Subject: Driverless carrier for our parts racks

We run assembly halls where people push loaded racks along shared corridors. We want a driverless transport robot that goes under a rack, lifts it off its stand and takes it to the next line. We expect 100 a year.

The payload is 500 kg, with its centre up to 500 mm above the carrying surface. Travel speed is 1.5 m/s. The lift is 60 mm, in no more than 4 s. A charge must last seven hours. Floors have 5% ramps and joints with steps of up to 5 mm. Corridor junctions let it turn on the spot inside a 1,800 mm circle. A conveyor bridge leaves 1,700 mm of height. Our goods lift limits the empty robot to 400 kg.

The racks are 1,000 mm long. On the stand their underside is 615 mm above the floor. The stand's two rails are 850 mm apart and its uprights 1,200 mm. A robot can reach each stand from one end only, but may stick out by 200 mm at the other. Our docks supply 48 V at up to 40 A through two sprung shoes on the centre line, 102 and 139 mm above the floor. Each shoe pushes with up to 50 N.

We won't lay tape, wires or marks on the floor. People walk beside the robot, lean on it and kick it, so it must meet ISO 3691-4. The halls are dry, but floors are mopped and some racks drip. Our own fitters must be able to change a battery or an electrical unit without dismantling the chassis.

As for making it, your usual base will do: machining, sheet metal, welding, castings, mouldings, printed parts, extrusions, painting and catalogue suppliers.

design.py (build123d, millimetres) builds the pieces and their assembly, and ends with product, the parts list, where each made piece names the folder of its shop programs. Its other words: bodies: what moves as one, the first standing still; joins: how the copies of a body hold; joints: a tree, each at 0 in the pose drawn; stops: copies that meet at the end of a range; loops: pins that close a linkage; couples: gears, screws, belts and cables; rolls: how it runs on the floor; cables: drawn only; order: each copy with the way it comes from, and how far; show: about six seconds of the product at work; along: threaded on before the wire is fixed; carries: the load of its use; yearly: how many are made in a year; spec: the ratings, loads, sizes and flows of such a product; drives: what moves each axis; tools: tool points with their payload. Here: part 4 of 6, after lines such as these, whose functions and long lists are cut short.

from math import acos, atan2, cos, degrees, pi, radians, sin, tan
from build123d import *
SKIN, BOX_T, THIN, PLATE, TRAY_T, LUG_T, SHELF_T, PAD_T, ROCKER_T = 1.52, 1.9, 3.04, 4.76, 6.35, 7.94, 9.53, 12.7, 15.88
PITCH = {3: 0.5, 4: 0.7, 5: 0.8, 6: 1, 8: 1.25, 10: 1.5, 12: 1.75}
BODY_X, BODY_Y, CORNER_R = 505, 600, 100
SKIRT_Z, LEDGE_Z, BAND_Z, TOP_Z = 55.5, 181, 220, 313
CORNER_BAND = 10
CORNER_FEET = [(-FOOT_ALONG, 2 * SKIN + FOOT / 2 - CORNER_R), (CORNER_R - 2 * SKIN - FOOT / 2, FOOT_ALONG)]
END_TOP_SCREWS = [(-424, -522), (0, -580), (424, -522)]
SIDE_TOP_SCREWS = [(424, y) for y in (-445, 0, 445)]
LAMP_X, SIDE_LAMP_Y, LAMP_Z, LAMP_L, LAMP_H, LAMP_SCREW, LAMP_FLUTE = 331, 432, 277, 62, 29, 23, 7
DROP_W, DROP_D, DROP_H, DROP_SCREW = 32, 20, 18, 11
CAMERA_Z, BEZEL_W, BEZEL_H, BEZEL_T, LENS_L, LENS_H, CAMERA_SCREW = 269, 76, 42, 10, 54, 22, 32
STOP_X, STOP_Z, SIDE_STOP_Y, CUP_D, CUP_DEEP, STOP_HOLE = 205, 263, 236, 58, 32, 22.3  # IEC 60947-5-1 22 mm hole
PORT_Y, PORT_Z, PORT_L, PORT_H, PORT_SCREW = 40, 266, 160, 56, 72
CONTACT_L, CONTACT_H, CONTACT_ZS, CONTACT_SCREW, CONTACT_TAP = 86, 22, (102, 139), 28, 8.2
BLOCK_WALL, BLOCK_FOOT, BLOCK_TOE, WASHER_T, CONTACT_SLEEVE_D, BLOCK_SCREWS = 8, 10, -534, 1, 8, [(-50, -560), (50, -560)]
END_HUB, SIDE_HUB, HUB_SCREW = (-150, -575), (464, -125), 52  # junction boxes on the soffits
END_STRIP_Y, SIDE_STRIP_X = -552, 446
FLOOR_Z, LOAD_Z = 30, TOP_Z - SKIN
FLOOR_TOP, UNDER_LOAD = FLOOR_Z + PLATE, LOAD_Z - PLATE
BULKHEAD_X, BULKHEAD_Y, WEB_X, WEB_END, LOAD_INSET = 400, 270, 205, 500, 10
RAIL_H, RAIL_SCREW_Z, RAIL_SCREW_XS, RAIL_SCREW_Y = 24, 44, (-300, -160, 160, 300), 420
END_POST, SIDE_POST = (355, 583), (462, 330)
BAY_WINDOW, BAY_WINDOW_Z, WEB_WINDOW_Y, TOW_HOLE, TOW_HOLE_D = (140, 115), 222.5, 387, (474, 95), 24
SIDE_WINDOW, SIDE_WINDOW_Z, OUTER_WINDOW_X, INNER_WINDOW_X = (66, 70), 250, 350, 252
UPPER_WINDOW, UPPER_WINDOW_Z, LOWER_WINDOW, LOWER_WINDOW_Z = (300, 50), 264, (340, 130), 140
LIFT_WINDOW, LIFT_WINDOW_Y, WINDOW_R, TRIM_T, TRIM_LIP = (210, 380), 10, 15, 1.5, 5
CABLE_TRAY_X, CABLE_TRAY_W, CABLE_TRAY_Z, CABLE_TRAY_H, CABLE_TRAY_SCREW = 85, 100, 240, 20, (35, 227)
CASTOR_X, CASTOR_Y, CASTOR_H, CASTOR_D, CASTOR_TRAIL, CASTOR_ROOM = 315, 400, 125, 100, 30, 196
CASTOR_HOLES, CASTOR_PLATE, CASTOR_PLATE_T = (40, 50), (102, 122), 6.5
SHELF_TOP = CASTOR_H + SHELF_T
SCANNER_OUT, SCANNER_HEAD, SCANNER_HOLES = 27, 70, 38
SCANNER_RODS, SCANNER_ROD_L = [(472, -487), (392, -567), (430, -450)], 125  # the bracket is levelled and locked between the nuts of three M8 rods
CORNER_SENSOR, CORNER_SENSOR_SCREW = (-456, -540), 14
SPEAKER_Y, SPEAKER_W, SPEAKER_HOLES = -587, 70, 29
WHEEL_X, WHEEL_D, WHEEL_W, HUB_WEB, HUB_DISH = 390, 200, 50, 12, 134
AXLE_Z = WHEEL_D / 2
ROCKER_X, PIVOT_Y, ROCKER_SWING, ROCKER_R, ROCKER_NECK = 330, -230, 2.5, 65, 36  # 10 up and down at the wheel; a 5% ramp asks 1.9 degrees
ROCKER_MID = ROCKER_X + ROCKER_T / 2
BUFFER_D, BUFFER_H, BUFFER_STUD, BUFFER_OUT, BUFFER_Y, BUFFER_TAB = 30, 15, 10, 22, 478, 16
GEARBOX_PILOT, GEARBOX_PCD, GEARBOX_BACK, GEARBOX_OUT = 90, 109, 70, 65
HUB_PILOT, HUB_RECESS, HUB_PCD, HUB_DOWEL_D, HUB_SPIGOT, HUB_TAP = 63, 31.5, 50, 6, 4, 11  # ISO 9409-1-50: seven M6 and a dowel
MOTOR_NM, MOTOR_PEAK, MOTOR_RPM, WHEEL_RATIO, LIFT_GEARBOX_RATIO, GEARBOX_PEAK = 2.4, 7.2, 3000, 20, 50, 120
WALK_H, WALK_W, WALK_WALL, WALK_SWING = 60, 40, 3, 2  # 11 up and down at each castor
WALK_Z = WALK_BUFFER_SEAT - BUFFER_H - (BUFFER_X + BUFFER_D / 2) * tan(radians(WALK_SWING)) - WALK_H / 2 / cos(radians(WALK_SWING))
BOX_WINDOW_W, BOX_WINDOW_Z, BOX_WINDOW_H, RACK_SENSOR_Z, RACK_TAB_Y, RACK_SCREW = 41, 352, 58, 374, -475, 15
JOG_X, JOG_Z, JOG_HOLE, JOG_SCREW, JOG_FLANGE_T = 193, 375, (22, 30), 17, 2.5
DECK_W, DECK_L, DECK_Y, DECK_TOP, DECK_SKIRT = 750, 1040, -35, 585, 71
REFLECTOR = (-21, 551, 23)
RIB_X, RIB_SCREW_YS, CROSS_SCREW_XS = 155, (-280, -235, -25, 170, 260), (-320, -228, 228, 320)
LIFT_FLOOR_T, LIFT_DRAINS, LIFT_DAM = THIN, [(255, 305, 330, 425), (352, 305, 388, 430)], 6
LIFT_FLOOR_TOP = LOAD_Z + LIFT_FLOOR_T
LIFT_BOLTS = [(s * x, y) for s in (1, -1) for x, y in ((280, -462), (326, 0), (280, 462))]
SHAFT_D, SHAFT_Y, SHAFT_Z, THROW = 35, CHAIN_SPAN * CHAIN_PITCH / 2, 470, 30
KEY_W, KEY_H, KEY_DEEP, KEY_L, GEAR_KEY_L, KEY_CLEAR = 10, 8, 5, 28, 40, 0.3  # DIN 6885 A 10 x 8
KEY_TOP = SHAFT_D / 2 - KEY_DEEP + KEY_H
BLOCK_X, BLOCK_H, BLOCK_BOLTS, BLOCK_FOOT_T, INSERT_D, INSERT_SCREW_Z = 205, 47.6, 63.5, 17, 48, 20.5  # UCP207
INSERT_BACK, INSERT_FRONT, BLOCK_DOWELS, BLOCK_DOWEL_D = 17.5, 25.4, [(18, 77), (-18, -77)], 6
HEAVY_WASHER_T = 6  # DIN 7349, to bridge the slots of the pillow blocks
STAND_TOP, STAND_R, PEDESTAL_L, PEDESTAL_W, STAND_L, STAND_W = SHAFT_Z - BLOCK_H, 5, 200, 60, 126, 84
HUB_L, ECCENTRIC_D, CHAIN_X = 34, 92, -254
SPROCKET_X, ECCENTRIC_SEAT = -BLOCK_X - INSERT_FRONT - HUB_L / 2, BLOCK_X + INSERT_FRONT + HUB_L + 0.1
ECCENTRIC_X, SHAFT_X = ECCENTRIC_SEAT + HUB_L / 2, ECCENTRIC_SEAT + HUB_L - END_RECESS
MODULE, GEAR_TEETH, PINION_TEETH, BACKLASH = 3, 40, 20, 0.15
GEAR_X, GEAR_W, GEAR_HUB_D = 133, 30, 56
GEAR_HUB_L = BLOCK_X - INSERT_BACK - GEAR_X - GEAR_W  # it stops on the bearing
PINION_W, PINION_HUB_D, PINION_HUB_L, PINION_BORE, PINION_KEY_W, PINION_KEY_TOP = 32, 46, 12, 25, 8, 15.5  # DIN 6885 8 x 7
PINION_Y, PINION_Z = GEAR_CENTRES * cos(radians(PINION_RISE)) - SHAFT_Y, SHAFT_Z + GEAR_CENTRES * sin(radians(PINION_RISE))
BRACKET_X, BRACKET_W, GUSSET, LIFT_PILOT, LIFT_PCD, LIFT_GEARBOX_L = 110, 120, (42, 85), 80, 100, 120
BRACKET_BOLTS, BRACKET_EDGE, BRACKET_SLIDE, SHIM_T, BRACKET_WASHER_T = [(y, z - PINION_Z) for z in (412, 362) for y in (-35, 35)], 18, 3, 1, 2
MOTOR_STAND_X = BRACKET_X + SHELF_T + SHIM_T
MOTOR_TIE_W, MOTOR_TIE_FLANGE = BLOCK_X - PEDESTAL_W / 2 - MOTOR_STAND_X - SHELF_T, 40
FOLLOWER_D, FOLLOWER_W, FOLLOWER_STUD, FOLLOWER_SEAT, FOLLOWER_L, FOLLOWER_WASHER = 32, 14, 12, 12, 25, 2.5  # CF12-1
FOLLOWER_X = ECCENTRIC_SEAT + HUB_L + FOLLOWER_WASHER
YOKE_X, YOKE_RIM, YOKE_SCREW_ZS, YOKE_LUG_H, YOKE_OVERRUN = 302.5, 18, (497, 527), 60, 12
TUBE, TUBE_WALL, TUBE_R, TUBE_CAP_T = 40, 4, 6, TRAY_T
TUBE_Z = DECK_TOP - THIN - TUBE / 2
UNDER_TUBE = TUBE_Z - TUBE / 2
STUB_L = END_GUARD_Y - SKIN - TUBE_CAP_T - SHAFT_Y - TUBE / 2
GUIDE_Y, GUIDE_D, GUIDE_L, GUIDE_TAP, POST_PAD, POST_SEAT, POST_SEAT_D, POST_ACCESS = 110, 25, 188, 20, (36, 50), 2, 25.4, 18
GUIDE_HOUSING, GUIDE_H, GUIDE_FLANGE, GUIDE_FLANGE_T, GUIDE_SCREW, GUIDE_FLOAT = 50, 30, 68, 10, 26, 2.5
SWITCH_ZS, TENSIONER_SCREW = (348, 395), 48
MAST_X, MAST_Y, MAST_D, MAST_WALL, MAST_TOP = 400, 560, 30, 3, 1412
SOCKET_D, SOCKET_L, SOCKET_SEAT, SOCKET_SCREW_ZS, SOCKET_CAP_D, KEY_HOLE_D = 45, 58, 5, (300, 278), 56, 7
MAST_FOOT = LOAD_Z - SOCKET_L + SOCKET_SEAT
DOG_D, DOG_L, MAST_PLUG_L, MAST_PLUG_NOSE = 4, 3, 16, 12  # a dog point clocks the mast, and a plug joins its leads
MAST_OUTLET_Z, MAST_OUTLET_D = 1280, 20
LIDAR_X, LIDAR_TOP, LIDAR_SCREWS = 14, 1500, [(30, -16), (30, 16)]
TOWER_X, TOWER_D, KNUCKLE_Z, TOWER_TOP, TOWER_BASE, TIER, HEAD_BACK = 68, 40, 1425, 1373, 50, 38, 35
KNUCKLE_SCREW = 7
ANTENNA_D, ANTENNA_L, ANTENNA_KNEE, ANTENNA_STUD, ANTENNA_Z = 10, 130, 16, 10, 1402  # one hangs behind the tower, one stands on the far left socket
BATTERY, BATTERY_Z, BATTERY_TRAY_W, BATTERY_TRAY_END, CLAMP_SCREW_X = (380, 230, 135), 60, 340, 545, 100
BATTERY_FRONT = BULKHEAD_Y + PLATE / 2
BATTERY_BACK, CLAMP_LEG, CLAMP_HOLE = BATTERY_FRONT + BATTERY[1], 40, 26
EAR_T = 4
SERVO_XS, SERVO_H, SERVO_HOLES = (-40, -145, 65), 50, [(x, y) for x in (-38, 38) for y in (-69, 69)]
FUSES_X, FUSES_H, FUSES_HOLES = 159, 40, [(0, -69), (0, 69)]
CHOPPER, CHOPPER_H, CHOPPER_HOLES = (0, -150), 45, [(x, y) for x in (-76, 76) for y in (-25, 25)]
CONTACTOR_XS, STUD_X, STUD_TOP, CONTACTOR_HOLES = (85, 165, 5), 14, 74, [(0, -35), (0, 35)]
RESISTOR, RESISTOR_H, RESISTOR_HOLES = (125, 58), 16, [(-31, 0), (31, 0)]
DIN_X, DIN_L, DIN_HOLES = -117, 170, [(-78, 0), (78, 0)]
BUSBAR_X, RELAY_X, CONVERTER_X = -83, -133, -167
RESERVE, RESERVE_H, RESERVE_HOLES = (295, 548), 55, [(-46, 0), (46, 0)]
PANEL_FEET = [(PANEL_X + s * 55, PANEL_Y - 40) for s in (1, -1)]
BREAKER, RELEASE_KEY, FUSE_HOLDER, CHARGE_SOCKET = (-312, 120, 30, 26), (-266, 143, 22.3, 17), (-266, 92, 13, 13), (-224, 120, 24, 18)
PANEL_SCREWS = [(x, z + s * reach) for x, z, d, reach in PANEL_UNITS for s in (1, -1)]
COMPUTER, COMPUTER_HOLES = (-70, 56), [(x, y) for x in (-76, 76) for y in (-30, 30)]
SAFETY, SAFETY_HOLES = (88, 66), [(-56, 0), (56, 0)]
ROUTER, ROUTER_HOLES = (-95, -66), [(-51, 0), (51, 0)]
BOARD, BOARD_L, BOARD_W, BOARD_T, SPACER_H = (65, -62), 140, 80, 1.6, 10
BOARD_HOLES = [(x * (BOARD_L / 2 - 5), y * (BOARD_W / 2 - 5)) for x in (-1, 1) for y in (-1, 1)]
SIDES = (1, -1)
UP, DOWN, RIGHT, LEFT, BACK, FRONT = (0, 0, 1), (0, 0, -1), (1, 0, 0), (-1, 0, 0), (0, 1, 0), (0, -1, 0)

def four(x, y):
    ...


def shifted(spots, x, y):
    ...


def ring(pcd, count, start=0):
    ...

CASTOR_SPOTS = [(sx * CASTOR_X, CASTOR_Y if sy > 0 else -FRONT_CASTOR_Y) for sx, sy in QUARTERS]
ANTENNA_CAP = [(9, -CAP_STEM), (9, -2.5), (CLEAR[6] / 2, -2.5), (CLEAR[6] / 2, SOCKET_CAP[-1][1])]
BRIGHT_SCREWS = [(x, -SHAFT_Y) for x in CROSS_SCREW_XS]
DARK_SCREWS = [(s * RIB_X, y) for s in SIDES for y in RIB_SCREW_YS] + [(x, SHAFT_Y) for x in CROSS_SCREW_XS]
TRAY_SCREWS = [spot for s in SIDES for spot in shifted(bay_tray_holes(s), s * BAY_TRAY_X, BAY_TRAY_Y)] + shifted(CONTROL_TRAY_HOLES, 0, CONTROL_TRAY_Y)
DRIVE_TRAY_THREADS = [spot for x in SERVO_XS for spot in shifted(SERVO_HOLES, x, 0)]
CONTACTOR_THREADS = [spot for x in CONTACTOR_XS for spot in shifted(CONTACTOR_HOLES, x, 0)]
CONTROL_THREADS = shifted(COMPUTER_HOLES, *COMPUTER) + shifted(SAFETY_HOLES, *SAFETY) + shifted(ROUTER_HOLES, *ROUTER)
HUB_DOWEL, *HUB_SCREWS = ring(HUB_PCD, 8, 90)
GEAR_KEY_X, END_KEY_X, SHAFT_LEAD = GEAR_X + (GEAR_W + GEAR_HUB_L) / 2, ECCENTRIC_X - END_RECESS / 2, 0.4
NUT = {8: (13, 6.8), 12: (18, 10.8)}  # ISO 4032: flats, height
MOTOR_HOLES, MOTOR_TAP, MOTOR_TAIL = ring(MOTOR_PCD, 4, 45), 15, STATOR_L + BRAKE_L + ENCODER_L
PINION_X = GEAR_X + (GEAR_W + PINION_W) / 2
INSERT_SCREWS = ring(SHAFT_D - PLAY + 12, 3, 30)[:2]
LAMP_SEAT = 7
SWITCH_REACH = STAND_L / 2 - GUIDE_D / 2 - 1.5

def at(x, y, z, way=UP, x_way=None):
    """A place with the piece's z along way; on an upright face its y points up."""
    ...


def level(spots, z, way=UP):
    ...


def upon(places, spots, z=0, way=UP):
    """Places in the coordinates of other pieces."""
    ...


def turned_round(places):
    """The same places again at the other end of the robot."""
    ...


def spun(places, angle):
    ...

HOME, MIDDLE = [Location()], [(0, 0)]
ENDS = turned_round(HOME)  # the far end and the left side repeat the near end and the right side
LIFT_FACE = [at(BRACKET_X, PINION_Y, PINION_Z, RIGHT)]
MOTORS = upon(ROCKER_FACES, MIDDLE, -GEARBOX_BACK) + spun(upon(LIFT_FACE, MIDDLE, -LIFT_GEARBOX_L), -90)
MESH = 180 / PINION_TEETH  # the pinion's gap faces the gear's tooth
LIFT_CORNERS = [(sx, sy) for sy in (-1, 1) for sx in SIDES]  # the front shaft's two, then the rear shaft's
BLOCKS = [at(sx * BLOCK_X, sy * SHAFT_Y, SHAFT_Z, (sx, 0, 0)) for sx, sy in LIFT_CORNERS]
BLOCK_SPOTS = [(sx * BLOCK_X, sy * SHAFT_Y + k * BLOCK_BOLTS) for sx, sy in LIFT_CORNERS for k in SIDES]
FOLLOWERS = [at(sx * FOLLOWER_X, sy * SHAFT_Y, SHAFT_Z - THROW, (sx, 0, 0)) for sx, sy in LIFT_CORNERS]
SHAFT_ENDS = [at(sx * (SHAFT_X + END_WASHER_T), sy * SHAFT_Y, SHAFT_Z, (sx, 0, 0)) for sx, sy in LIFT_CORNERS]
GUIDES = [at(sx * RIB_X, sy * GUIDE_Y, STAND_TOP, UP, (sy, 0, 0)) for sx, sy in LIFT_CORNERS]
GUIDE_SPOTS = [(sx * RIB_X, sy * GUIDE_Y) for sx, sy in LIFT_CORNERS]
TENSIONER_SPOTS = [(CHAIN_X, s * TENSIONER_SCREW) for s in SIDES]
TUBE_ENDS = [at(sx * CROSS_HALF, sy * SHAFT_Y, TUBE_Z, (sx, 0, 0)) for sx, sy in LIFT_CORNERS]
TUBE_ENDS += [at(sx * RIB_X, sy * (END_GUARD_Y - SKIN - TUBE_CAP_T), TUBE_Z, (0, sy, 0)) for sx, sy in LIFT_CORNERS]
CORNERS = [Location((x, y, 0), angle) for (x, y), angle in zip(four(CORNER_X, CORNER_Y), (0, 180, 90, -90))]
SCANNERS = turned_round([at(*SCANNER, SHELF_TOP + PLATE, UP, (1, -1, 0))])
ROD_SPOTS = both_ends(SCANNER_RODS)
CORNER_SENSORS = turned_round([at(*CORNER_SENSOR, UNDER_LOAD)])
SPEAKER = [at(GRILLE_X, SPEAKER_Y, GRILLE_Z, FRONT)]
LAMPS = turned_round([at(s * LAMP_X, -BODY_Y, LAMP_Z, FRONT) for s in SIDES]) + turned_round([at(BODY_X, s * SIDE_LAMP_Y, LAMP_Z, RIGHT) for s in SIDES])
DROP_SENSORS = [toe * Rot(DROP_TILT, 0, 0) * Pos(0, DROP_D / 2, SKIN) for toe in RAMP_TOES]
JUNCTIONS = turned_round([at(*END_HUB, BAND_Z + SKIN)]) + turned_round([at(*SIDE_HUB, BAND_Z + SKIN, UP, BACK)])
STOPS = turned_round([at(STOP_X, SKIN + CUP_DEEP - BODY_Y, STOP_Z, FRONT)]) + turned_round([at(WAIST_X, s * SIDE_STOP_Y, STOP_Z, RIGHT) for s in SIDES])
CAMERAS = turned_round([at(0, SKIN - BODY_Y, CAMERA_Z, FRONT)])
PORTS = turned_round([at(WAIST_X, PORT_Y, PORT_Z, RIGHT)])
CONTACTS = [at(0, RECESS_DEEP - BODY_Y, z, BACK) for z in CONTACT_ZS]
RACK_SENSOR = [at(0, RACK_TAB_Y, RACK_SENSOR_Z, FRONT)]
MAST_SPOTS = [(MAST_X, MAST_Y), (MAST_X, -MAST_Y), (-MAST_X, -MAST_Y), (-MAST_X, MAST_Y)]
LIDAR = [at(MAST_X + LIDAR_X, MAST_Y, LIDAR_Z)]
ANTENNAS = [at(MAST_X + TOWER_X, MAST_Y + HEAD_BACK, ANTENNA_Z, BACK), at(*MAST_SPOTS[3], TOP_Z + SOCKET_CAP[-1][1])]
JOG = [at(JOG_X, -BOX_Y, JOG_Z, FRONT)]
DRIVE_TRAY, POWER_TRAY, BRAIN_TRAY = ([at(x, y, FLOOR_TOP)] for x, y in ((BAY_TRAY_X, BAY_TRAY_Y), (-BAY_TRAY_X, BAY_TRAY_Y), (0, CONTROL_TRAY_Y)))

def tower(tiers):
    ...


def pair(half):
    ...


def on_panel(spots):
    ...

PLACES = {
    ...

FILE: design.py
    "Motor stand": upon(LIFT_FACE, MIDDLE, SHELF_T + SHIM_T),
    "Motor bracket": LIFT_FACE,
    "Bracket shim": upon(LIFT_FACE, BRACKET_BOLTS, SHELF_T),
    "Bracket washer": upon(LIFT_FACE, BRACKET_BOLTS, 0, DOWN),
    "Bracket bolt": upon(LIFT_FACE, BRACKET_BOLTS, -BRACKET_WASHER_T, DOWN),
    "Motor gusset": [at(MOTOR_STAND_X + SHELF_T, PINION_Y + s * (BRACKET_W / 2 - 9), LIFT_FLOOR_TOP, FRONT) for s in SIDES],
    "Motor tie": level([(MOTOR_STAND_X + SHELF_T + MOTOR_TIE_W / 2, PEDESTAL_L / 2 - SHAFT_Y)], STAND_TOP),
    "Sensor tab": RACK_SENSOR,
    "Lift bolt": level(LIFT_BOLTS, LIFT_FLOOR_TOP),
    "Lift gearbox": LIFT_FACE,
    "Lift gearbox input": MOTORS[2:],
    "Lift output": spun(LIFT_FACE, 90 + MESH),
    "Lift gearbox screw": upon(LIFT_FACE, ring(LIFT_PCD, 4, 45), SHELF_T),
    "Pinion": spun([at(PINION_X, PINION_Y, PINION_Z, LEFT, UP)], -MESH),
    "Pinion set screw": [at(PINION_X - PINION_W - PINION_HUB_L / 2, PINION_Y, PINION_Z) * Rot(MESH, 0, 0) * Pos(0, 0, PINION_KEY_TOP + 6)],
    "Gear": [at(GEAR_X, -SHAFT_Y, SHAFT_Z, RIGHT, UP)],
    "Gear key": [at(GEAR_KEY_X, -SHAFT_Y, SHAFT_Z + KEY_TOP - KEY_H)],
    "Gear set screw": [at(GEAR_X + GEAR_W + GEAR_HUB_L / 2, -SHAFT_Y, SHAFT_Z + KEY_TOP + 8)],
    "Lift shaft": level([(0, -SHAFT_Y), (0, SHAFT_Y)], SHAFT_Z),
    "Key": level([(SPROCKET_X, s * SHAFT_Y) for s in (-1, 1)], SHAFT_Z + KEY_TOP - KEY_H),
    "Eccentric key": level([(sx * END_KEY_X, sy * SHAFT_Y) for sx, sy in LIFT_CORNERS], SHAFT_Z + KEY_TOP - KEY_H),
    "Shaft spacer": [at(-SPROCKET_X, s * SHAFT_Y, SHAFT_Z, RIGHT) for s in (-1, 1)],
    "Hub set screw": level([(x, s * SHAFT_Y) for s in (-1, 1) for x in (END_KEY_X, -END_KEY_X, SPROCKET_X + 8)], SHAFT_Z + KEY_TOP + 8),
    "End washer": SHAFT_ENDS,
    "End screw": SHAFT_ENDS,
    "Pillow block": BLOCKS,
    "Bearing insert": BLOCKS,
    "Insert set screw": [place * at(x, y, INSERT_SCREW_Z, (x, y, 0)) for place in BLOCKS for x, y in INSERT_SCREWS],
    "Block washer": level(BLOCK_SPOTS, STAND_TOP + BLOCK_FOOT_T),
    "Block bolt": level(BLOCK_SPOTS, STAND_TOP + BLOCK_FOOT_T + HEAVY_WASHER_T),
    "Block nut": level(BLOCK_SPOTS, STAND_TOP - PLATE, DOWN),
    "Block dowel": level([(sx * BLOCK_X + x, sy * SHAFT_Y + y) for sx, sy in LIFT_CORNERS for x, y in BLOCK_DOWELS], STAND_TOP - PLATE),
    "Sprocket": [at(SPROCKET_X, s * SHAFT_Y, SHAFT_Z, LEFT, UP) for s in (-1, 1)],
    "Chain": [at(CHAIN_X, 0, SHAFT_Z, RIGHT)],
    "Chain tensioner": level([(CHAIN_X, 0)], LIFT_FLOOR_TOP),
    "Tensioner screw": level(TENSIONER_SPOTS, LIFT_FLOOR_TOP + 6),
    "Eccentric": [at(sx * ECCENTRIC_X, sy * SHAFT_Y, SHAFT_Z, (sx, 0, 0), UP) for sx, sy in LIFT_CORNERS],
    "Follower stud": FOLLOWERS,
    "Follower roller": FOLLOWERS,
    "Follower washer": upon(FOLLOWERS, MIDDLE, -FOLLOWER_WASHER),
    "Guide bearing": GUIDES,
    "Guide nut plate": upon(GUIDES, MIDDLE, -PLATE - TRAY_T),
    "Guide screw": upon(GUIDES, four(GUIDE_SCREW, GUIDE_SCREW), GUIDE_FLANGE_T),
    "Proximity switch": [at(RIB_X, GUIDE_Y + STAND_L / 2, z, BACK) for z in SWITCH_ZS],
    "Rack sensor": RACK_SENSOR,
    "Rack sensor screw": upon(RACK_SENSOR, [(0, s * RACK_SCREW) for s in SIDES], -THIN, DOWN),
    "Jog switch": JOG,
    "Jog screw": upon(JOG, pair(JOG_SCREW), JOG_FLANGE_T),
    # deck
    "Cross tube": level([(0, -SHAFT_Y), (0, SHAFT_Y)], TUBE_Z),
    "Rib tube": [at(s * RIB_X, 0, TUBE_Z, UP, BACK) for s in SIDES],
    "Middle tube": level([(0, DECK_Y)], TUBE_Z),
    "Stub tube": [at(sx * RIB_X, sy * (SHAFT_Y + TUBE / 2 + STUB_L / 2), TUBE_Z, UP, BACK) for sx, sy in LIFT_CORNERS],
    "Tube cap": TUBE_ENDS,
    "Post pad": level(GUIDE_SPOTS, UNDER_TUBE - SHELF_T),
    "Guide post": level(GUIDE_SPOTS, UNDER_TUBE - SHELF_T + POST_SEAT),
    "Post screw": level(GUIDE_SPOTS, UNDER_TUBE),
    "Yoke lug": [at(sx * (YOKE_X + PAD_T + LUG_T / 2), sy * SHAFT_Y, 0, RIGHT) for sx, sy in LIFT_CORNERS],
    "Yoke": [at(sx * (YOKE_X + PAD_T / 2), sy * SHAFT_Y, SHAFT_Z - THROW, RIGHT) for sx, sy in LIFT_CORNERS],
    "Yoke screw": [at(sx * (YOKE_X + PAD_T + LUG_T), sy * SHAFT_Y, z, (sx, 0, 0)) for sx, sy in LIFT_CORNERS for z in YOKE_SCREW_ZS],
    "Side guard": ENDS,
    "End guard": ENDS,
    "Guard screw": upon(TUBE_ENDS, MIDDLE, TUBE_CAP_T + SKIN),
    "Deck": level([(0, DECK_Y)], DECK_TOP),
    "Bright deck screw": level(BRIGHT_SCREWS, DECK_TOP),
    "Black deck screw": level(DARK_SCREWS, DECK_TOP),
    "Reflector": [at(REFLECTOR[0], DECK_Y - DECK_L / 2, REFLECTOR[1], FRONT)],
    # electrics
    "Drive tray": DRIVE_TRAY,
    "Power tray": POWER_TRAY,
    "Control tray": BRAIN_TRAY,
    "Tray screw": level(TRAY_SCREWS, FLOOR_TOP + TRAY_T),
    "Servo drive": upon(DRIVE_TRAY, [(x, 0) for x in SERVO_XS], TRAY_T),
    "Servo screw": upon(DRIVE_TRAY, DRIVE_TRAY_THREADS, TRAY_T + EAR_T),
    "Fuse block": upon(DRIVE_TRAY, [(FUSES_X, 0)], TRAY_T),
    "Brake chopper": level([CHOPPER], FLOOR_TOP),
    "Precharge resistor": upon(POWER_TRAY, [RESISTOR], TRAY_T),
    "Release battery": level([RESERVE], FLOOR_TOP),
    "Unit screw": (upon(DRIVE_TRAY, shifted(FUSES_HOLES, FUSES_X, 0), TRAY_T + EAR_T) + upon(POWER_TRAY, shifted(RESISTOR_HOLES, *RESISTOR), TRAY_T + EAR_T)
                   + level(shifted(CHOPPER_HOLES, *CHOPPER) + shifted(RESERVE_HOLES, *RESERVE), FLOOR_TOP + EAR_T)),
    "Contactor": upon(POWER_TRAY, [(x, 0) for x in CONTACTOR_XS], TRAY_T),
    "Contactor screw": upon(POWER_TRAY, CONTACTOR_THREADS, TRAY_T + EAR_T),
    "DIN rail": upon(POWER_TRAY, [(DIN_X, 0)], TRAY_T),
    "Rail screw": upon(POWER_TRAY, shifted(DIN_HOLES, DIN_X, 0), TRAY_T + 1),
    "Distribution block": upon(POWER_TRAY, [(BUSBAR_X, 0)], TRAY_T),
    "Brake relay": upon(POWER_TRAY, [(RELAY_X, 0)], TRAY_T),
    "Converter": upon(POWER_TRAY, [(CONVERTER_X, 0)], TRAY_T),
    "Switch panel": HOME,
    "Breaker": on_panel([BREAKER]),
    "Release switch": on_panel([RELEASE_KEY]),
    "Fuse holder": on_panel([FUSE_HOLDER]),
    "Charge socket": on_panel([CHARGE_SOCKET]),
    "Panel screw": on_panel(PANEL_SCREWS),
    "Panel foot screw": level(PANEL_FEET, FLOOR_Z, DOWN),
    "Computer": upon(BRAIN_TRAY, [COMPUTER], TRAY_T),
    "Safety controller": upon(BRAIN_TRAY, [SAFETY], TRAY_T),
    "Router": upon(BRAIN_TRAY, [ROUTER], TRAY_T),
    "Control screw": upon(BRAIN_TRAY, CONTROL_THREADS, TRAY_T + EAR_T),
    "Board spacer": upon(BRAIN_TRAY, shifted(BOARD_HOLES, *BOARD), TRAY_T),
    "Light board": upon(BRAIN_TRAY, [BOARD], TRAY_T + SPACER_H),
    "Board screw": upon(BRAIN_TRAY, shifted(BOARD_HOLES, *BOARD), TRAY_T + SPACER_H + BOARD_T),
    "Cable tray": level([(CABLE_TRAY_X, 0)], CABLE_TRAY_Z),
    "Cable tray screw": [at(CABLE_TRAY_X + k * CABLE_TRAY_SCREW[0], s * (BULKHEAD_Y - PLATE / 2 - SKIN), CABLE_TRAY_SCREW[1], (0, -s, 0)) for s in SIDES for k in SIDES],
    "Bay trim": [at(s * WEB_X, -WEB_WINDOW_Y, BAY_WINDOW_Z, RIGHT) for s in SIDES],
    "Side trim": [at(x, y, SIDE_WINDOW_Z, FRONT) for x, y in four(OUTER_WINDOW_X, BULKHEAD_Y) + [(-INNER_WINDOW_X, BULKHEAD_Y), (INNER_WINDOW_X, BULKHEAD_Y)]],
    "Upper trim": [at(0, s * BULKHEAD_Y, UPPER_WINDOW_Z, FRONT) for s in (-1, 1)],
    "Lower trim": [at(0, -BULKHEAD_Y, LOWER_WINDOW_Z, FRONT)],
    "Lift trim": level([(0, LIFT_WINDOW_Y)], LOAD_Z + LIFT_FLOOR_T / 2),
    "Battery": level([(0, BATTERY_FRONT + BATTERY[1] / 2)], BATTERY_Z),
    "Battery clamp": level([(0, BATTERY_BACK)], BATTERY_Z),
    "Clamp screw": [place for s in SIDES for place in (at(s * CLAMP_SCREW_X, BATTERY_BACK + CLAMP_HOLE, BATTERY_Z + THIN),
                                                       at(s * CLAMP_SCREW_X, BATTERY_BACK + THIN, BATTERY_Z + CLAMP_HOLE, BACK))],
    "Scanner bracket": turned_round(level(MIDDLE, SHELF_TOP)),
    "Scanner": SCANNERS,
    "Scanner screw": upon(SCANNERS, ring(2 * SCANNER_HOLES, 4, 45), -PLATE, DOWN),
    "Scanner rod": level(ROD_SPOTS, FLOOR_Z + SCANNER_ROD_L),
    "Scanner nut": [place for z in (FLOOR_TOP, SHELF_TOP - NUT[8][1], SHELF_TOP + PLATE) for place in level(ROD_SPOTS, z)],
    "Corner sensor": CORNER_SENSORS,
    "Corner sensor screw": upon(CORNER_SENSORS, [(0, s * CORNER_SENSOR_SCREW) for s in SIDES], PLATE),
    "Speaker": SPEAKER,
    "Speaker screw": upon(SPEAKER, four(SPEAKER_HOLES, SPEAKER_HOLES), THIN),
    "Charge block": HOME,
    "Charge contact": CONTACTS,
    "Contact sleeve": upon(CONTACTS, pair(CONTACT_SCREW)),  # the lugs are clamped on brass, not on nylon
    "Contact washer": upon(CONTACTS, pair(CONTACT_SCREW), BLOCK_WALL),
    "Contact screw": upon(CONTACTS, pair(CONTACT_SCREW), BLOCK_WALL + WASHER_T),
    "Wide washer": level(BLOCK_SCREWS, FLOOR_TOP + BLOCK_FOOT),
    "Charge block screw": level(BLOCK_SCREWS, FLOOR_TOP + BLOCK_FOOT + WASHER_T),
    # lower covers
    "Front cover": HOME,
    "Rear cover": ENDS[1:],
    "Side cover": ENDS,
    "Side ledge": turned_round(level(MIDDLE, LEDGE_Z - SKIN)),
    "Ledge screw": level(four(*END_POST) + four(*SIDE_POST), LEDGE_Z),
    "Corner wall": upon(CORNERS, MIDDLE, SKIRT_Z),
    "Corner band": [corner * Pos(0, 0, z) for corner in CORNERS for z in (SKIRT_Z, LEDGE_Z - SKIN - CORNER_BAND)],
    "Scanner top": upon(CORNERS[:2], MIDDLE, LEDGE_Z - SKIN),
    "Corner top": upon(CORNERS[2:], MIDDLE, LEDGE_Z - SKIN),
    "Corner foot": upon(CORNERS, CORNER_FEET, FLOOR_TOP, DOWN),
    "Corner screw": upon(CORNERS, CORNER_FEET, FLOOR_Z, DOWN),
    # upper covers: near, far, right, left
    "End band": ENDS,
    "End top": turned_round(level(MIDDLE, LOAD_Z)),
    "End soffit": turned_round(level(MIDDLE, BAND_Z)),
    "Side band": ENDS,
    "Side top": turned_round(level(MIDDLE, LOAD_Z)),
    "Side soffit": turned_round(level(MIDDLE, BAND_Z)),
    "Top screw": turned_round(level(END_TOP_SCREWS + SIDE_TOP_SCREWS, TOP_Z)),
    "Stop cup": turned_round([at(STOP_X, SKIN - BODY_Y, STOP_Z, FRONT)]),
    "Stop button": STOPS,
    "Stop contacts": STOPS,
    "Corner pane": ENDS,
    "Camera bezel": upon(CAMERAS, MIDDLE, SKIN),
    "Depth camera": CAMERAS,
    "Camera screw": upon(CAMERAS, pair(CAMERA_SCREW), -2, DOWN),
    "Lamp base": LAMPS,
    "Lamp lens": LAMPS,
    "Lamp screw": upon(LAMPS, pair(LAMP_SCREW), LAMP_SEAT),
    "Sensor ramp": DROP_SENSORS,
    "Drop sensor": DROP_SENSORS,
    "Drop sensor screw": upon(DROP_SENSORS, pair(DROP_SCREW), -SKIN, DOWN),
    "Junction box": JUNCTIONS,
    "Junction screw": upon(JUNCTIONS, pair(HUB_SCREW), -SKIN, DOWN),
    "End light strip": turned_round([at(0, END_STRIP_Y, BAND_Z)]),
    "Side light strip": turned_round([at(SIDE_STRIP_X, 0, BAND_Z, UP, BACK)]),
    "Service port": PORTS,
    "Port screw": upon(PORTS, pair(PORT_SCREW), 3),
    # mast
    "Mast tube": level(MAST_SPOTS[:1], MAST_FOOT),
    "Dark socket cap": level(MAST_SPOTS[1:2], TOP_Z),
    "Socket cap": level(MAST_SPOTS[2:3], TOP_Z),
    "Antenna cap": level(MAST_SPOTS[3:], TOP_Z),
    "Socket set screw": [at(x, y + y / MAST_Y * (MAST_D / 2 + 10), SOCKET_SCREW_ZS[0], (0, y / MAST_Y, 0)) for x, y in MAST_SPOTS],
    "Mast lock screw": [at(MAST_X, MAST_Y + MAST_D / 2 + 12 - DOG_L, SOCKET_SCREW_ZS[1], BACK)],
    "Mast plug": level(MAST_SPOTS[:1], MAST_FOOT),
    "Mast receptacle": level(MAST_SPOTS[:1], MAST_FOOT),
    "Head plate": level(MAST_SPOTS[:1], MAST_TOP),
    "Mast grommet": [at(MAST_X, MAST_Y, MAST_OUTLET_Z, LEFT)],
    "Lidar base": LIDAR,
    "Lidar body": LIDAR,
    "Lidar hood": LIDAR,
    "Lidar screw": level(shifted(LIDAR_SCREWS, MAST_X, MAST_Y), MAST_TOP, DOWN),
    "Tower base": [at(MAST_X + TOWER_X, MAST_Y, KNUCKLE_Z)],
    "Amber tier": tower(0),
    "Green tier": tower(1),
    "Red tier": tower(2),
    "Tower cap": tower(3),
    "Tower screw": [at(MAST_X + TOWER_X, MAST_Y + HEAD_BACK, KNUCKLE_Z + KNUCKLE_SCREW, BACK)],
    "Mast antenna": ANTENNAS[:1],
    "Body antenna": ANTENNAS[1:],
    "Antenna nut": upon(ANTENNAS[:1], MIDDLE, -PLATE, DOWN) + level(MAST_SPOTS[3:], TOP_Z + ANTENNA_CAP[1][1], DOWN),
}


# ================================================================ the product
STEEL, SHEET, STAINLESS, C45, ALLOY = "mild steel S235", "steel DC01", "stainless steel 304", "steel C45", "alloy steel 42CrMo4"
STRONG, SHAFTING, ALUMINIUM, MACHINING, NYLON = "structural steel S355", "hardened shaft steel", "aluminium 5052-H32", "aluminium 6061-T6", "PA12"
WHITE, BLACK, GREY, GREEN = "#e9e9e7 paint", "#1d1d21 paint", "#303236 paint", "#19e0a0 plastic"
MOTOR = "brushless servo motor 48 V 750 W, 2.4 N m, 3000 rpm, with 24 V spring brake of 4.5 N m and safety encoder with two outputs"
WHEEL_GEARBOX = "planetary wheel gearbox 20:1, 120 N m peak, with output flange ISO 9409-1-50, bearings for 5 kN and oil seal"
LIFT_GEARBOX = "planetary gearbox 50:1, size 115, 120 N m, with output bearings for 4 kN"
CASTOR = "twin-wheel swivel castor 100 mm, polyurethane, 300 kg"

PILLOW_BLOCK = "pillow block bearing UCP207, sealed, with set-screw insert and dowel holes"
FOLLOWER = "needle cam follower CF12-1, 32 mm"
LAMP = "amber LED marker lamp, 24 V 1 W"
MAST_LIDAR = "navigation lidar, 24 V 4 W"
SIGNAL_TOWER = "LED signal tower 40 mm, three tiers, with knuckle mount, 24 V 3 W"
ANTENNA = "Wi-Fi dipole antenna 2.4 and 5 GHz with knuckle, M6 stud and coaxial lead"


def made(folder, material, finish, **more):
    return {"folder": folder, "material": material, "finish": finish, **more}


def bought(name, finish=None, grams=None, **more):
    return {key: value for key, value in {"bought": name, "finish": finish, "grams": grams, **more}.items() if value}


def thread(d, start, end, pitch=None, male=False):
    return {"male": male, "d": d, "pitch": pitch or PITCH[d], "from": start, "to": end}


def tapped_in(m, spots, z, depth):
    return [thread(m, (x, y, z), (x, y, z + depth)) for x, y in spots]


def panel_threads(unit):
    return tapped_in(3, [(0, s * unit[3]) for s in SIDES], -THIN, -8)


WHEEL_GEARBOX_THREADS = tapped_in(6, MOTOR_HOLES, -GEARBOX_BACK, MOTOR_TAP) + tapped_in(6, ring(GEARBOX_PCD, 6, 30), 0, -10)
LIFT_GEARBOX_THREADS = tapped_in(6, MOTOR_HOLES, -LIFT_GEARBOX_L, MOTOR_TAP) + tapped_in(10, ring(LIFT_PCD, 4, 45), 0, -18)
BUMPER_THREADS = ([thread(5, (x, -BODY_Y, RAIL_SCREW_Z), (x, -BODY_Y - 10, RAIL_SCREW_Z)) for x in RAIL_SCREW_XS]
                  + [thread(5, (s * BODY_X, -RAIL_SCREW_Y, RAIL_SCREW_Z), (s * (BODY_X + 10), -RAIL_SCREW_Y, RAIL_SCREW_Z)) for s in SIDES])
INSERT_THREADS = [thread(6, (x, y, INSERT_SCREW_Z), (0.75 * x, 0.75 * y, INSERT_SCREW_Z)) for x, y in INSERT_SCREWS]
BATTERY_THREADS = [thread(6, (s * CLAMP_SCREW_X, BATTERY[1] / 2, CLAMP_HOLE), (s * CLAMP_SCREW_X, BATTERY[1] / 2 - 12, CLAMP_HOLE)) for s in SIDES]
ANTENNA_THREAD = [thread(6, (0, 0, 0), (0, 0, -ANTENNA_STUD), male=True)]

PIECES = {
    "Floor plate": made("floor_plate", STEEL, GREY),
    "Load plate": made("load_plate", STEEL, GREY),
    "Bulkhead": made("bulkhead", STEEL, GREY),
    "Front bulkhead": made("front_bulkhead", STEEL, GREY),
    "Web": made("web", STEEL, GREY),
    "Front web": made("front_web", STEEL, GREY),
    "Beam bridge": made("beam_bridge", STEEL, GREY),
    "Bridge boss": made("bridge_boss", STEEL, GREY),
    "Boss rib": made("boss_rib", STEEL, GREY),
    "Pivot lug": made("pivot_lug", STEEL, GREY),
    "Side beam": made("side_beam", STEEL, GREY),
    "Pivot boss": made("pivot_boss", STEEL, GREY),
    "Thread pad": made("thread_pad", STEEL, GREY, threads=tapped_in(10, MIDDLE, 0, PAD_T)),
    "Buffer pad": made("buffer_pad", STEEL, GREY, threads=tapped_in(10, MIDDLE, 0, PAD_T)),
    "Slot post": made("slot_post", STEEL, GREY),
    "Cover post": made("cover_post", STEEL, GREY),
    "Tray catch": made("tray_catch", STEEL, GREY),
    "Bumper rail": made("bumper_rail", STEEL, GREY),
    "Cover stop": made("cover_stop", STEEL, GREY),
    "Long mast rib": made("long_mast_rib", STEEL, GREY),
    "Cross mast rib": made("cross_mast_rib", STEEL, GREY),
    "Mast socket": made("mast_socket", STEEL, GREY),
    "Battery tray": made("battery_tray", STEEL, GREY),
    "Speaker tab": made("speaker_tab", STEEL, GREY),
    "Clinch nut": bought("CLINCH M6"),
    "Lift dowel": bought("ISO2338 8x12"),
    "Bumper": bought("safety edge 26 x 30 on an aluminium carrier, two-wire, 8.2 kOhm", "black rubber", 1300, threads=BUMPER_THREADS),
    "Bumper screw": bought("ISO7380 M5x10"),
    "Earth strap": bought("antistatic drag strap", "steel", 10),
    "Strap screw": bought("ISO7380 M4x6"),
    "Castor plate": bought(CASTOR, "zinc steel", 800),
    "Castor fork": bought(CASTOR, "zinc steel", 900),
    "Castor wheels": bought(CASTOR, "#b5651d plastic", 1200),
    "Castor screw": bought("ISO4762 M8x16"),
    "Walking beam": made("walking_beam", STEEL, GREY),
    "Beam leg": made("beam_leg", STEEL, GREY),
    "Castor shelf": made("castor_shelf", STEEL, GREY),
    "Beam shim": bought("laminated shim ring 25.5 x 42 x 2, half solid, peels in layers of 0.05", "stainless steel", 14),  # its solid face lies on the bush
    "Rocker": made("rocker", STEEL, GREY),
    "Pivot sleeve": made("pivot_sleeve", STEEL, GREY),
    "Pivot bush": bought("flanged dry bearing ISO 3547, steel-backed with PTFE lining, 25 x 28 x 21.5", "bronze", 26),
    "Pivot seal": bought("ORING 35x2"),
    "Pivot pin": made("pivot_pin", SHAFTING, "chrome"),
    "Pivot washer": made("pivot_washer", STEEL, "zinc steel"),
    "Pivot screw": bought("ISO4762 M10x20"),
    "Keeper screw": bought("ISO4762 M6x16"),
    "Buffer": bought("polyurethane stop buffer 30 x 15 with stud M10 x 10", "black rubber", 35, material="rubber", threads=[thread(10, (0, 0, 0), (0, 0, -BUFFER_STUD), male=True)]),
    "Castor arm": made("castor_arm", STEEL, GREY),
    "Castor pad": made("castor_pad", STEEL, GREY),
    "Arm dowel": bought("ISO2338 12x28"),
    "Arm screw": bought("ISO4762 M10x30"),
    "Mudguard": made("mudguard", SHEET, GREY),
    "Mudguard wall": made("mudguard_wall", SHEET, GREY),
    "Mudguard screw": bought("ISO7380 M6x12"),
    "Wheel gearbox": bought(WHEEL_GEARBOX, "blackened steel", 2600, threads=WHEEL_GEARBOX_THREADS),
    "Wheel gearbox input": bought(WHEEL_GEARBOX, "steel", 250),
    "Wheel flange": bought(WHEEL_GEARBOX, "steel", 2000, threads=tapped_in(6, HUB_SCREWS, GEARBOX_OUT, -HUB_TAP)),
    "Wheel gearbox screw": bought("ISO4762 M6x25"),
    "Wheel hub": made("wheel_hub", MACHINING, "aluminium"),
    "Tyre": bought("press-on band 200 x 50 - 150, cast polyurethane of 92 Shore A on a steel band, 600 kg", "#b5651d plastic", 1500),
    "Wheel screw": bought("ISO4762 M6x20"),
    "Wheel dowel": bought("stepped locating pin, hardened and ground, shank 4 p6 x 10, head 5.9 x 7", "steel", 2.5),
    "Motor stator": bought(MOTOR, BLACK, 1900),
    "Motor rotor": bought(MOTOR, "steel", 950),
    "Motor brake": bought(MOTOR, "blackened steel", 750),
    "Motor encoder": bought(MOTOR, "black plastic", 150),
    "Motor screw": bought("ISO4762 M6x20"),
    "Lift floor": made("lift_floor", STEEL, BLACK),
    "Box front": made("box_front", SHEET, BLACK),
    "Box rear": made("box_rear", SHEET, BLACK),
    "Box rim": made("box_rim", SHEET, BLACK),
    "Box ledge": made("box_ledge", SHEET, BLACK),
    "Box seal": bought("self-adhesive EPDM foam strip 4 x 3, 3570 long", "black rubber", 8, material="foam"),
    "Box pane": made("box_pane", "acrylic", "clear"),
    "Guard stop": made("guard_stop", STEEL, BLACK),
    "Pedestal": made("pedestal", STEEL, BLACK),
    "Stringer": made("stringer", STEEL, BLACK),
    "Guide stand": made("guide_stand", STEEL, BLACK),
    "Stand tie": made("stand_tie", STEEL, BLACK),
    "Motor stand": made("motor_stand", STEEL, BLACK),
    "Motor bracket": made("motor_bracket", STEEL, "zinc steel"),
    "Bracket shim": bought("laminated shim ring 10.5 x 28 x 1, peels in layers of 0.05", "stainless steel", 4),
    "Bracket washer": bought("ISO7089 M10"),
    "Bracket bolt": bought("ISO4762 M10x25"),
    "Motor gusset": made("motor_gusset", STEEL, BLACK),
    "Motor tie": made("motor_tie", STEEL, BLACK),
    "Sensor tab": made("sensor_tab", STEEL, BLACK),
    "Lift bolt": bought("ISO4762 M10x25"),
    "Lift gearbox": bought(LIFT_GEARBOX, "blackened steel", 5600, threads=LIFT_GEARBOX_THREADS),
    "Lift gearbox input": bought(LIFT_GEARBOX, "steel", 250),
    "Lift output": bought(LIFT_GEARBOX, "steel", 1700),
    "Lift gearbox screw": bought("ISO4762 M10x25"),
    "Pinion": made("pinion", ALLOY, "steel"),
    "Pinion set screw": bought("ISO4026 M6x6"),
    "Gear": made("gear", ALLOY, "steel"),
    "Gear key": bought("parallel key DIN 6885 A 10 x 8 x 40", "steel", 24),
    "Gear set screw": bought("ISO4026 M8x8"),
    "Lift shaft": made("lift_shaft", C45, "steel"),
    "Key": bought("parallel key DIN 6885 A 10 x 8 x 28", "steel", 16),
    "Eccentric key": bought("parallel key DIN 6885 A 10 x 8 x 25", "steel", 14),
    "Shaft spacer": made("shaft_spacer", STEEL, "zinc steel"),
    "Hub set screw": bought("ISO4026 M8x8"),
    "End washer": bought("countersunk shaft-end washer 40 x 4 for M6", "blackened steel", 36),
    "End screw": bought("ISO10642 M6x16"),
    "Pillow block": bought(PILLOW_BLOCK, "#27496d paint", 1300),
    "Bearing insert": bought(PILLOW_BLOCK, "steel", 280, threads=INSERT_THREADS),
    "Insert set screw": bought("ISO4026 M6x6"),
    "Block washer": bought("heavy washer DIN 7349, 13 x 30 x 6", "zinc steel", 26),
    "Block bolt": bought("ISO4762 M12x45"),
    "Block nut": bought("ISO7040 M12"),
    "Block dowel": bought("ISO2338 6x22"),
    "Sprocket": bought("sprocket 10B-1, 20 teeth, bore 35 with keyway", "blackened steel", 800, threads=[thread(8, (30, 0, -8), (KEY_TOP, 0, -8))]),
    "Chain": bought("roller chain ISO 606 10B-1, 108 links", "blackened steel", 1600),
    "Chain tensioner": bought("spring chain tensioner with slide, for 10B", "green plastic", 250),
    "Tensioner screw": bought("ISO4762 M6x16"),
    "Eccentric": made("eccentric", C45, "blackened steel"),
    "Follower stud": bought(FOLLOWER, "steel", 55, threads=[thread(FOLLOWER_STUD, (0, 0, -FOLLOWER_SEAT), (0, 0, -FOLLOWER_L), 1.5, True)]),
    "Follower roller": bought(FOLLOWER, "steel", 50),
    "Follower washer": bought("ISO7089 M12"),
    "Guide bearing": bought("self-aligning four-bolt flange bearing for a 25 mm shaft, dry-running polymer ball, 2.8 kN", "black plastic", 90),
    "Guide nut plate": made("guide_nut_plate", STEEL, "zinc steel"),
    "Guide screw": bought("ISO4762 M6x25"),
    "Proximity switch": bought("inductive proximity switch M12 x 1 with lock nut and antivalent outputs, range 4 mm, 24 V 0.3 W", "chrome", 35, threads=[thread(12, (0, 0, 0), (0, 0, -SWITCH_REACH), 1, True)]),
    "Rack sensor": bought("photoelectric sensor, 24 V 0.5 W", "#6f7f7a plastic", 25, threads=tapped_in(3, [(0, s * RACK_SCREW) for s in SIDES], 0, 9)),
    "Rack sensor screw": bought("ISO7380 M3x10"),
    "Jog switch": bought("panel rocker switch 22 x 30 with screw flange, 24 V, momentary both ways", "#2b2b2e plastic", 15),
    "Jog screw": bought("TAPPING 2.9x9.5"),
    "Cross tube": made("cross_tube", STEEL, BLACK),
    "Rib tube": made("rib_tube", STEEL, BLACK),
    "Middle tube": made("middle_tube", STEEL, BLACK),
    "Stub tube": made("stub_tube", STEEL, BLACK),
    "Tube cap": made("tube_cap", STEEL, BLACK),
    "Post pad": made("post_pad", STEEL, BLACK),
    "Guide post": made("guide_post", SHAFTING, "steel"),
    "Post screw": bought("ISO4762 M10x20"),
    "Yoke lug": made("yoke_lug", STEEL, BLACK),
    "Yoke": made("yoke", "wear steel 450 HB", "blackened steel"),
    "Yoke screw": bought("ISO4762 M8x20"),
    "Side guard": made("side_guard", SHEET, BLACK),
    "End guard": made("end_guard", SHEET, BLACK),
    "Guard screw": bought("ISO7380 M5x8", "blackened steel"),
    "Deck": made("deck", STRONG, BLACK),
    "Bright deck screw": bought("ISO10642 M4x8", "zinc steel"),
    "Black deck screw": bought("ISO10642 M4x8", "blackened steel"),
    "Reflector": bought("self-adhesive round reflector", "white plastic", 1),
    "Drive tray": made("drive_tray", ALUMINIUM, "aluminium"),
    "Power tray": made("power_tray", ALUMINIUM, "aluminium"),
    "Control tray": made("control_tray", ALUMINIUM, "aluminium"),
    "Tray screw": bought("ISO4762 M4x12"),
    "Servo drive": bought("servo drive 48 V, 20 A, 60 A peak, with safe torque off and brake output", BLACK, 600),
    "Servo screw": bought("ISO4762 M4x10"),
    "Fuse block": bought("covered fuse block 48 V with minus bar and four fuses of 32 A", "black plastic", 250),
    "Brake chopper": bought("brake chopper 48 V with resistor, cuts in at 58 V, 1.5 kW for 2 s", "aluminium", 500),
    "Precharge resistor": bought("precharge resistor 22 ohm in an aluminium case, for 48 V", "aluminium", 50),
    "Release battery": bought("NiMH standby pack 24 V 2 Ah with trickle charger and 5 A fuse", "black plastic", 700),
    "Unit screw": bought("ISO4762 M4x10"),
    "Contactor": bought("DC contactor 48 V 150 A, coil 24 V 2 W, with mirror contact and terminal cover", "black plastic", 400),
    "Contactor screw": bought("ISO4762 M4x10"),
    "DIN rail": bought("top-hat rail 35 x 7.5", "zinc steel", 75),
    "Rail screw": bought("ISO4762 M4x6"),
    "Distribution block": bought("finger-safe distribution block with two bars, 48 V 125 A, clips on the rail", "light grey plastic", 250),
    "Brake relay": bought("safety relay with two force-guided contacts, 24 V 6 A, clips on the rail", "yellow plastic", 150),
    "Converter": bought("DC converter 48 V to 24 V, 240 W, clips on the rail", "aluminium", 750),
    "Switch panel": made("switch_panel", STEEL, GREY),
    "Breaker": bought("two-pole DC circuit breaker 48 V 63 A for a panel, with lockable handle", "black plastic", 250, threads=panel_threads(BREAKER)),
    "Release switch": bought("key switch with two poles and a signal contact, 24 V 5 A", "chrome", 80, threads=panel_threads(RELEASE_KEY)),
    "Fuse holder": bought("panel fuse holder with fuse 48 V 10 A", "black plastic", 25, threads=panel_threads(FUSE_HOLDER)),
    "Charge socket": bought("finger-safe charging socket with cap and fuse, 48 V 20 A", "black plastic", 60, threads=panel_threads(CHARGE_SOCKET)),
    "Panel screw": bought("ISO7380 M3x8"),
    "Panel foot screw": bought("ISO7380 M6x12"),
    "Computer": bought("fanless navigation computer with inertial sensor, 24 V 35 W", "dark grey paint", 1200),
    "Safety controller": bought("two-channel safety controller with speed monitor for two encoders, 24 V 6 W", "yellow plastic", 400),
    "Router": bought("wireless router with two antenna jacks, 24 V 5 W", "black plastic", 260),
    "Control screw": bought("ISO4762 M4x10"),
    "Board spacer": bought("hexagon spacer M3 x 10, male and female", "brass", 2, threads=[thread(3, (0, 0, 0), (0, 0, -5.5), male=True), thread(3, (0, 0, SPACER_H), (0, 0, SPACER_H - 7))]),
    "Light board": made("light_board", "FR4", "green plastic"),
    "Board screw": bought("ISO4762 M3x6"),
    "Cable tray": made("cable_tray", ALUMINIUM, "aluminium"),
    "Cable tray screw": bought("ISO7380 M4x6"),
    "Bay trim": bought("rubber edge trim for 5 mm plate, 485 long", "black rubber", 19, material="rubber"),
    "Side trim": bought("rubber edge trim for 5 mm plate, 245 long", "black rubber", 10, material="rubber"),
    "Upper trim": bought("rubber edge trim for 5 mm plate, 675 long", "black rubber", 27, material="rubber"),
    "Lower trim": bought("rubber edge trim for 5 mm plate, 915 long", "black rubber", 37, material="rubber"),
    "Lift trim": bought("rubber edge trim with sealing bead for 3 mm plate, 1155 long", "black rubber", 90, material="rubber"),
    "Battery": bought("lithium iron phosphate battery 48 V 40 Ah with protection board, thermistor, 80 A fuse, remote on and off and a handle", "#27496d paint", 21000, threads=BATTERY_THREADS),
    "Battery clamp": made("battery_clamp", STEEL, "zinc steel"),
    "Clamp screw": bought("ISO4762 M6x12"),
    "Scanner bracket": made("scanner_bracket", ALUMINIUM, "aluminium"),
    "Scanner": bought("safety laser scanner 275 degrees, 24 V 4 W", "black plastic", 700, threads=tapped_in(4, ring(2 * SCANNER_HOLES, 4, 45), 0, 10)),
    "Scanner screw": bought("ISO4762 M4x12"),
    "Scanner rod": bought("ROD M8x125"),
    "Scanner nut": bought("ISO4032 M8"),
    "Corner sensor": bought("obstacle laser sensor, 24 V 3 W", "black plastic", 150, threads=tapped_in(4, [(0, s * CORNER_SENSOR_SCREW) for s in SIDES], 0, -10)),
    "Corner sensor screw": bought("ISO10642 M4x12"),
    "Speaker": bought("speaker 8 ohm 5 W", "black plastic", 150, threads=tapped_in(4, four(SPEAKER_HOLES, SPEAKER_HOLES), 0, -8)),
    "Speaker screw": bought("ISO7380 M4x10"),
    "Charge block": made("charge_block", NYLON, "#e9e9e7 plastic"),
    "Charge contact": made("charge_contact", "brass C360", "brass"),
    "Contact sleeve": bought("brass spacer sleeve 8 x 5.3 x 8", "brass", 2),
    "Contact washer": bought("ISO7089 M5"),
    "Contact screw": bought("ISO4762 M5x16"),
    "Wide washer": bought("wide washer ISO 7093 M4", "zinc steel", 1),
    "Charge block screw": bought("ISO4762 M4x16"),
    "Front cover": made("front_cover", SHEET, WHITE),
    "Rear cover": made("rear_cover", SHEET, WHITE),
    "Side cover": made("side_cover", SHEET, WHITE),
    "Side ledge": made("side_ledge", SHEET, WHITE),
    "Ledge screw": bought("ISO7380 M5x10", "zinc steel"),
    "Corner wall": made("corner_wall", SHEET, WHITE),
    "Corner band": made("corner_band", SHEET, WHITE),
    "Scanner top": made("scanner_top", SHEET, WHITE),
    "Corner top": made("corner_top", SHEET, WHITE),
    "Corner foot": made("corner_foot", STEEL, WHITE),
    "Corner screw": bought("ISO7380 M5x12"),
    "End band": made("end_band", SHEET, WHITE),
    "End top": made("end_top", SHEET, WHITE),
    "End soffit": made("end_soffit", SHEET, WHITE),
    "Side band": made("side_band", SHEET, WHITE),
    "Side top": made("side_top", SHEET, WHITE),
    "Side soffit": made("side_soffit", SHEET, WHITE),
    "Top screw": bought("ISO7380 M4x6", "zinc steel"),
    "Stop cup": made("stop_cup", STEEL, WHITE),
    "Stop button": bought("emergency stop mushroom head 40 mm, twist release", "#b3202a plastic", 30, threads=[thread(22, (0, 0, 0), (0, 0, -14), 1, True)]),
    "Stop contacts": bought("contact block with ring nut, two break contacts, 24 V", "black plastic", 35, threads=[thread(22, (0, 0, -SKIN), (0, 0, -15), 1)]),
    "Corner pane": made("corner_pane", "acrylic", "#4a4f50 plastic"),
    "Camera bezel": made("camera_bezel", NYLON, "black plastic"),
    "Depth camera": bought("depth camera, USB 5 V 2 W", "#34363d plastic", 60),
    "Camera screw": bought("TAPPING 2.9x9.5"),
    "Lamp base": bought(LAMP, "#3a2410 plastic", 15),
    "Lamp lens": bought(LAMP, "#d98a1c plastic", 8),
    "Lamp screw": bought("TAPPING 2.9x13"),
    "Sensor ramp": made("sensor_ramp", SHEET, WHITE),
    "Drop sensor": bought("photoelectric drop sensor with background suppression, range 800 mm, 24 V 0.5 W", "#b9b4b0 plastic", 20, threads=tapped_in(3, pair(DROP_SCREW), 0, 8)),
    "Drop sensor screw": bought("ISO7380 M3x8"),
    "Junction box": bought("sensor junction box, eight M8 sockets and two trunk leads, 24 V", "black plastic", 70, threads=tapped_in(3, pair(HUB_SCREW), 0, 8)),
    "Junction screw": bought("ISO7380 M3x8"),
    "End light strip": bought("self-adhesive green LED strip in silicone, 710 long, 24 V 5 W", GREEN, 45),
    "Side light strip": bought("self-adhesive green LED strip in silicone, 900 long, 24 V 6 W", GREEN, 55),
    "Service port": bought("front panel interface with metal lid, RJ45, and buttons for on, off and reset", "chrome", 180),
    "Port screw": bought("TAPPING 2.9x9.5"),
    "Mast tube": made("mast_tube", STAINLESS, "stainless steel"),
    "Dark socket cap": made("socket_cap", "acetal (POM)", "#2b2d33 plastic"),
    "Socket cap": made("socket_cap", "acetal (POM)", "#9a9a98 plastic"),
    "Antenna cap": made("antenna_cap", "acetal (POM)", "#9a9a98 plastic"),
    "Socket set screw": bought("ISO4026 M6x10"),
    "Mast lock screw": bought("dog-point set screw ISO 4028 M6 x 12", "blackened steel", 2, threads=[thread(6, (0, 0, 0), (0, 0, DOG_L - 12), male=True)]),
    "Mast plug": bought("keyed blind-mate plug, 12 poles and one coaxial contact, 24 V, 24 across", "black plastic", 15),
    "Mast receptacle": bought("keyed blind-mate receptacle, 12 poles and one coaxial contact, 24 V, 24 across", "black plastic", 20),
    "Head plate": made("head_plate", STAINLESS, "stainless steel"),
    "Mast grommet": bought("rubber cable bush 20 x 16", "black rubber", 2, material="rubber"),
    "Lidar base": bought(MAST_LIDAR, "#33364a plastic", 50, threads=tapped_in(3, shifted(LIDAR_SCREWS, -LIDAR_X, 0), 0, 8)),
    "Lidar body": bought(MAST_LIDAR, "aluminium", 80),
    "Lidar hood": bought(MAST_LIDAR, "black plastic", 30),
    "Lidar screw": bought("ISO4762 M3x10"),
    "Tower base": bought(SIGNAL_TOWER, "#a9a6a4 plastic", 120, threads=[thread(6, (0, HEAD_BACK - PLATE, KNUCKLE_SCREW), (0, HEAD_BACK - PLATE - 14, KNUCKLE_SCREW))]),
    "Amber tier": bought(SIGNAL_TOWER, "#d1a02a plastic", 30),
    "Green tier": bought(SIGNAL_TOWER, GREEN, 30),
    "Red tier": bought(SIGNAL_TOWER, "#b3303a plastic", 30),
    "Tower cap": bought(SIGNAL_TOWER, "#a9a6a4 plastic", 8),
    "Tower screw": bought("ISO4762 M6x12"),
    "Mast antenna": bought(ANTENNA, "black plastic", 25, threads=ANTENNA_THREAD),
    "Body antenna": bought(ANTENNA + ", set straight", "black plastic", 25, threads=ANTENNA_THREAD),
    "Antenna nut": bought("ISO4035 M6"),
}


def names(piece, *numbers):
    """Those copies of a piece, or all of them."""
    return [f"{piece}-{k}" for k in numbers or range(1, len(PLACES[piece]) + 1)]


def share(part, parts, *pieces):
    """The copies that belong to one of several like modules, which count from 1."""
    return [name for piece in pieces for n in [len(PLACES[piece]) // parts] for name in names(piece)[(part - 1) * n:part * n]]


def every(*pieces):
    return share(1, 1, *pieces)


def joined(how, copies, *others):
    return [[copy, other, how] for copy in copies for other in others]


def paired(how, copies, others):
    return [[copy, other, how] for copy, other in zip(copies, others)]


def hinge(name, on, moves, point, axis=RIGHT, **more):
    return {"name": name, "type": "hinge", "on": on, "moves": moves, "at": point, "axis": axis, **more}


HANDS = [(1, "right", 1), (2, "left", -1)]  # module number, name, side
CASTOR_NAMES = ["front right", "rear left", "rear right", "front left"]
MOTOR_CASE = ("Motor stator", "Motor brake", "Motor encoder")
DECK_FRAME = ("Cross tube", "Rib tube", "Middle tube", "Stub tube", "Tube cap", "Post pad", "Guide post", "Post screw", "Yoke lug", "Yoke", "Yoke screw")
SHAFT_PARTS = ("Lift shaft", "Key", "Eccentric key", "Shaft spacer", "Hub set screw", "End washer", "End screw", "Bearing insert", "Insert set screw", "Sprocket", "Eccentric", "Follower washer", "Follower stud")
PIVOT = ("Pivot sleeve", "Pivot bush", "Pivot seal")
BOGIE = ("Rocker", "Castor arm", "Castor pad", "Arm dowel", "Arm screw", "Mudguard", "Mudguard wall", "Mudguard screw", "Wheel gearbox", "Wheel gearbox screw")
CASTOR_CARRIERS = ["right rocker", "walking beam", "walking beam", "left rocker"]

BODIES = {"frame": ["Floor plate-1"]}
JOINTS, COUPLES, STOPS_AT = [], [], []
for n, hand, side in HANDS:
    BODIES[f"{hand} rocker"] = share(n, 2, *BOGIE) + share(n, 3, *PIVOT, *MOTOR_CASE, "Motor screw")
    BODIES[f"{hand} wheel"] = share(n, 2, "Wheel flange", "Wheel hub", "Tyre", "Wheel screw", "Wheel dowel")
    BODIES[f"{hand} rotor"] = [f"Motor rotor-{n}", f"Wheel gearbox input-{n}"]
    JOINTS += [hinge(f"{hand} rocker", "frame", f"{hand} rocker", (side * ROCKER_MID, PIVOT_Y, AXLE_Z), range=[-ROCKER_SWING, ROCKER_SWING], holds_by="load"),
               hinge(f"{hand} wheel", f"{hand} rocker", f"{hand} wheel", (side * WHEEL_X, 0, AXLE_Z)),
               hinge(f"{hand} rotor", f"{hand} rocker", f"{hand} rotor", (side * (ROCKER_X - GEARBOX_BACK), 0, AXLE_Z))]
    COUPLES.append({"follows": f"{hand} rotor", "drive": f"{hand} wheel", "ratio": WHEEL_RATIO, "between": [f"Wheel gearbox input-{n}", f"Wheel flange-{n}"], "unit": True})
    STOPS_AT += [{"joint": f"{hand} rocker", "at": way * ROCKER_SWING, "between": [f"Castor pad-{n}", f"Buffer-{n + 1 - way}"]} for way in (-1, 1)]
BODIES["walking beam"] = every("Walking beam", "Beam leg", "Castor shelf") + share(3, 3, *PIVOT)
JOINTS.append(hinge("walking beam", "frame", "walking beam", (0, CASTOR_Y, WALK_Z), BACK, range=[-WALK_SWING, WALK_SWING], holds_by="load"))
STOPS_AT += [{"joint": "walking beam", "at": way * WALK_SWING, "between": ["Walking beam-1", buffer]} for way, buffer in zip(SIDES, names("Buffer", 5, 6))]
for n, (corner, carried_by, (x, y)) in enumerate(zip(CASTOR_NAMES, CASTOR_CARRIERS, CASTOR_SPOTS), 1):
    BODIES[f"{corner} fork"], BODIES[f"{corner} castor"] = [f"Castor fork-{n}"], [f"Castor wheels-{n}"]
    BODIES[carried_by] += share(n, 4, "Castor plate", "Castor screw")
    JOINTS += [hinge(f"{corner} swivel", carried_by, f"{corner} fork", (x, y, CASTOR_H - CASTOR_PLATE_T), UP),
               hinge(f"{corner} castor", f"{corner} fork", f"{corner} castor", (x, y + CASTOR_TRAIL, CASTOR_D / 2))]
BODIES["front shaft"] = share(1, 2, *SHAFT_PARTS) + every("Gear", "Gear key", "Gear set screw")
BODIES["rear shaft"] = share(2, 2, *SHAFT_PARTS)
BODIES["pinion"] = every("Lift output", "Pinion", "Pinion set screw")
BODIES["lift rotor"] = ["Motor rotor-3", "Lift gearbox input-1"]
BODIES["deck"] = every(*DECK_FRAME, "Side guard", "End guard", "Guard screw", "Deck", "Bright deck screw", "Black deck screw", "Reflector")
JOINTS += [hinge("lift shaft", "frame", "front shaft", (0, -SHAFT_Y, SHAFT_Z), range=[0, 180]),
           hinge("rear shaft", "frame", "rear shaft", (0, SHAFT_Y, SHAFT_Z)),
           hinge("pinion", "frame", "pinion", (GEAR_X, PINION_Y, PINION_Z)),
           hinge("lift rotor", "frame", "lift rotor", (BRACKET_X - LIFT_GEARBOX_L, PINION_Y, PINION_Z)),
           {"name": "lift", "type": "slide", "on": "frame", "moves": "deck", "at": (RIB_X, -GUIDE_Y, STAND_TOP + GUIDE_H / 2), "axis": UP, "range": [0, 2 * THROW]}]
for n, (sx, sy) in enumerate(LIFT_CORNERS, 1):
    BODIES[f"roller {n}"] = [f"Follower roller-{n}"]
    JOINTS.append(hinge(f"roller {n}", "front shaft" if sy < 0 else "rear shaft", f"roller {n}", (sx * (FOLLOWER_X + FOLLOWER_W / 2), sy * SHAFT_Y, SHAFT_Z - THROW)))
COUPLES += [{"follows": "pinion", "drive": "lift shaft", "ratio": -GEAR_TEETH / PINION_TEETH, "between": ["Pinion-1", "Gear-1"]},
            {"follows": "lift rotor", "drive": "pinion", "ratio": LIFT_GEARBOX_RATIO, "between": ["Lift gearbox input-1", "Lift output-1"], "unit": True},
            {"follows": "rear shaft", "drive": "lift shaft", "ratio": 1, "between": ["Sprocket-1", "Sprocket-2"], "belt": "Chain-1"}]
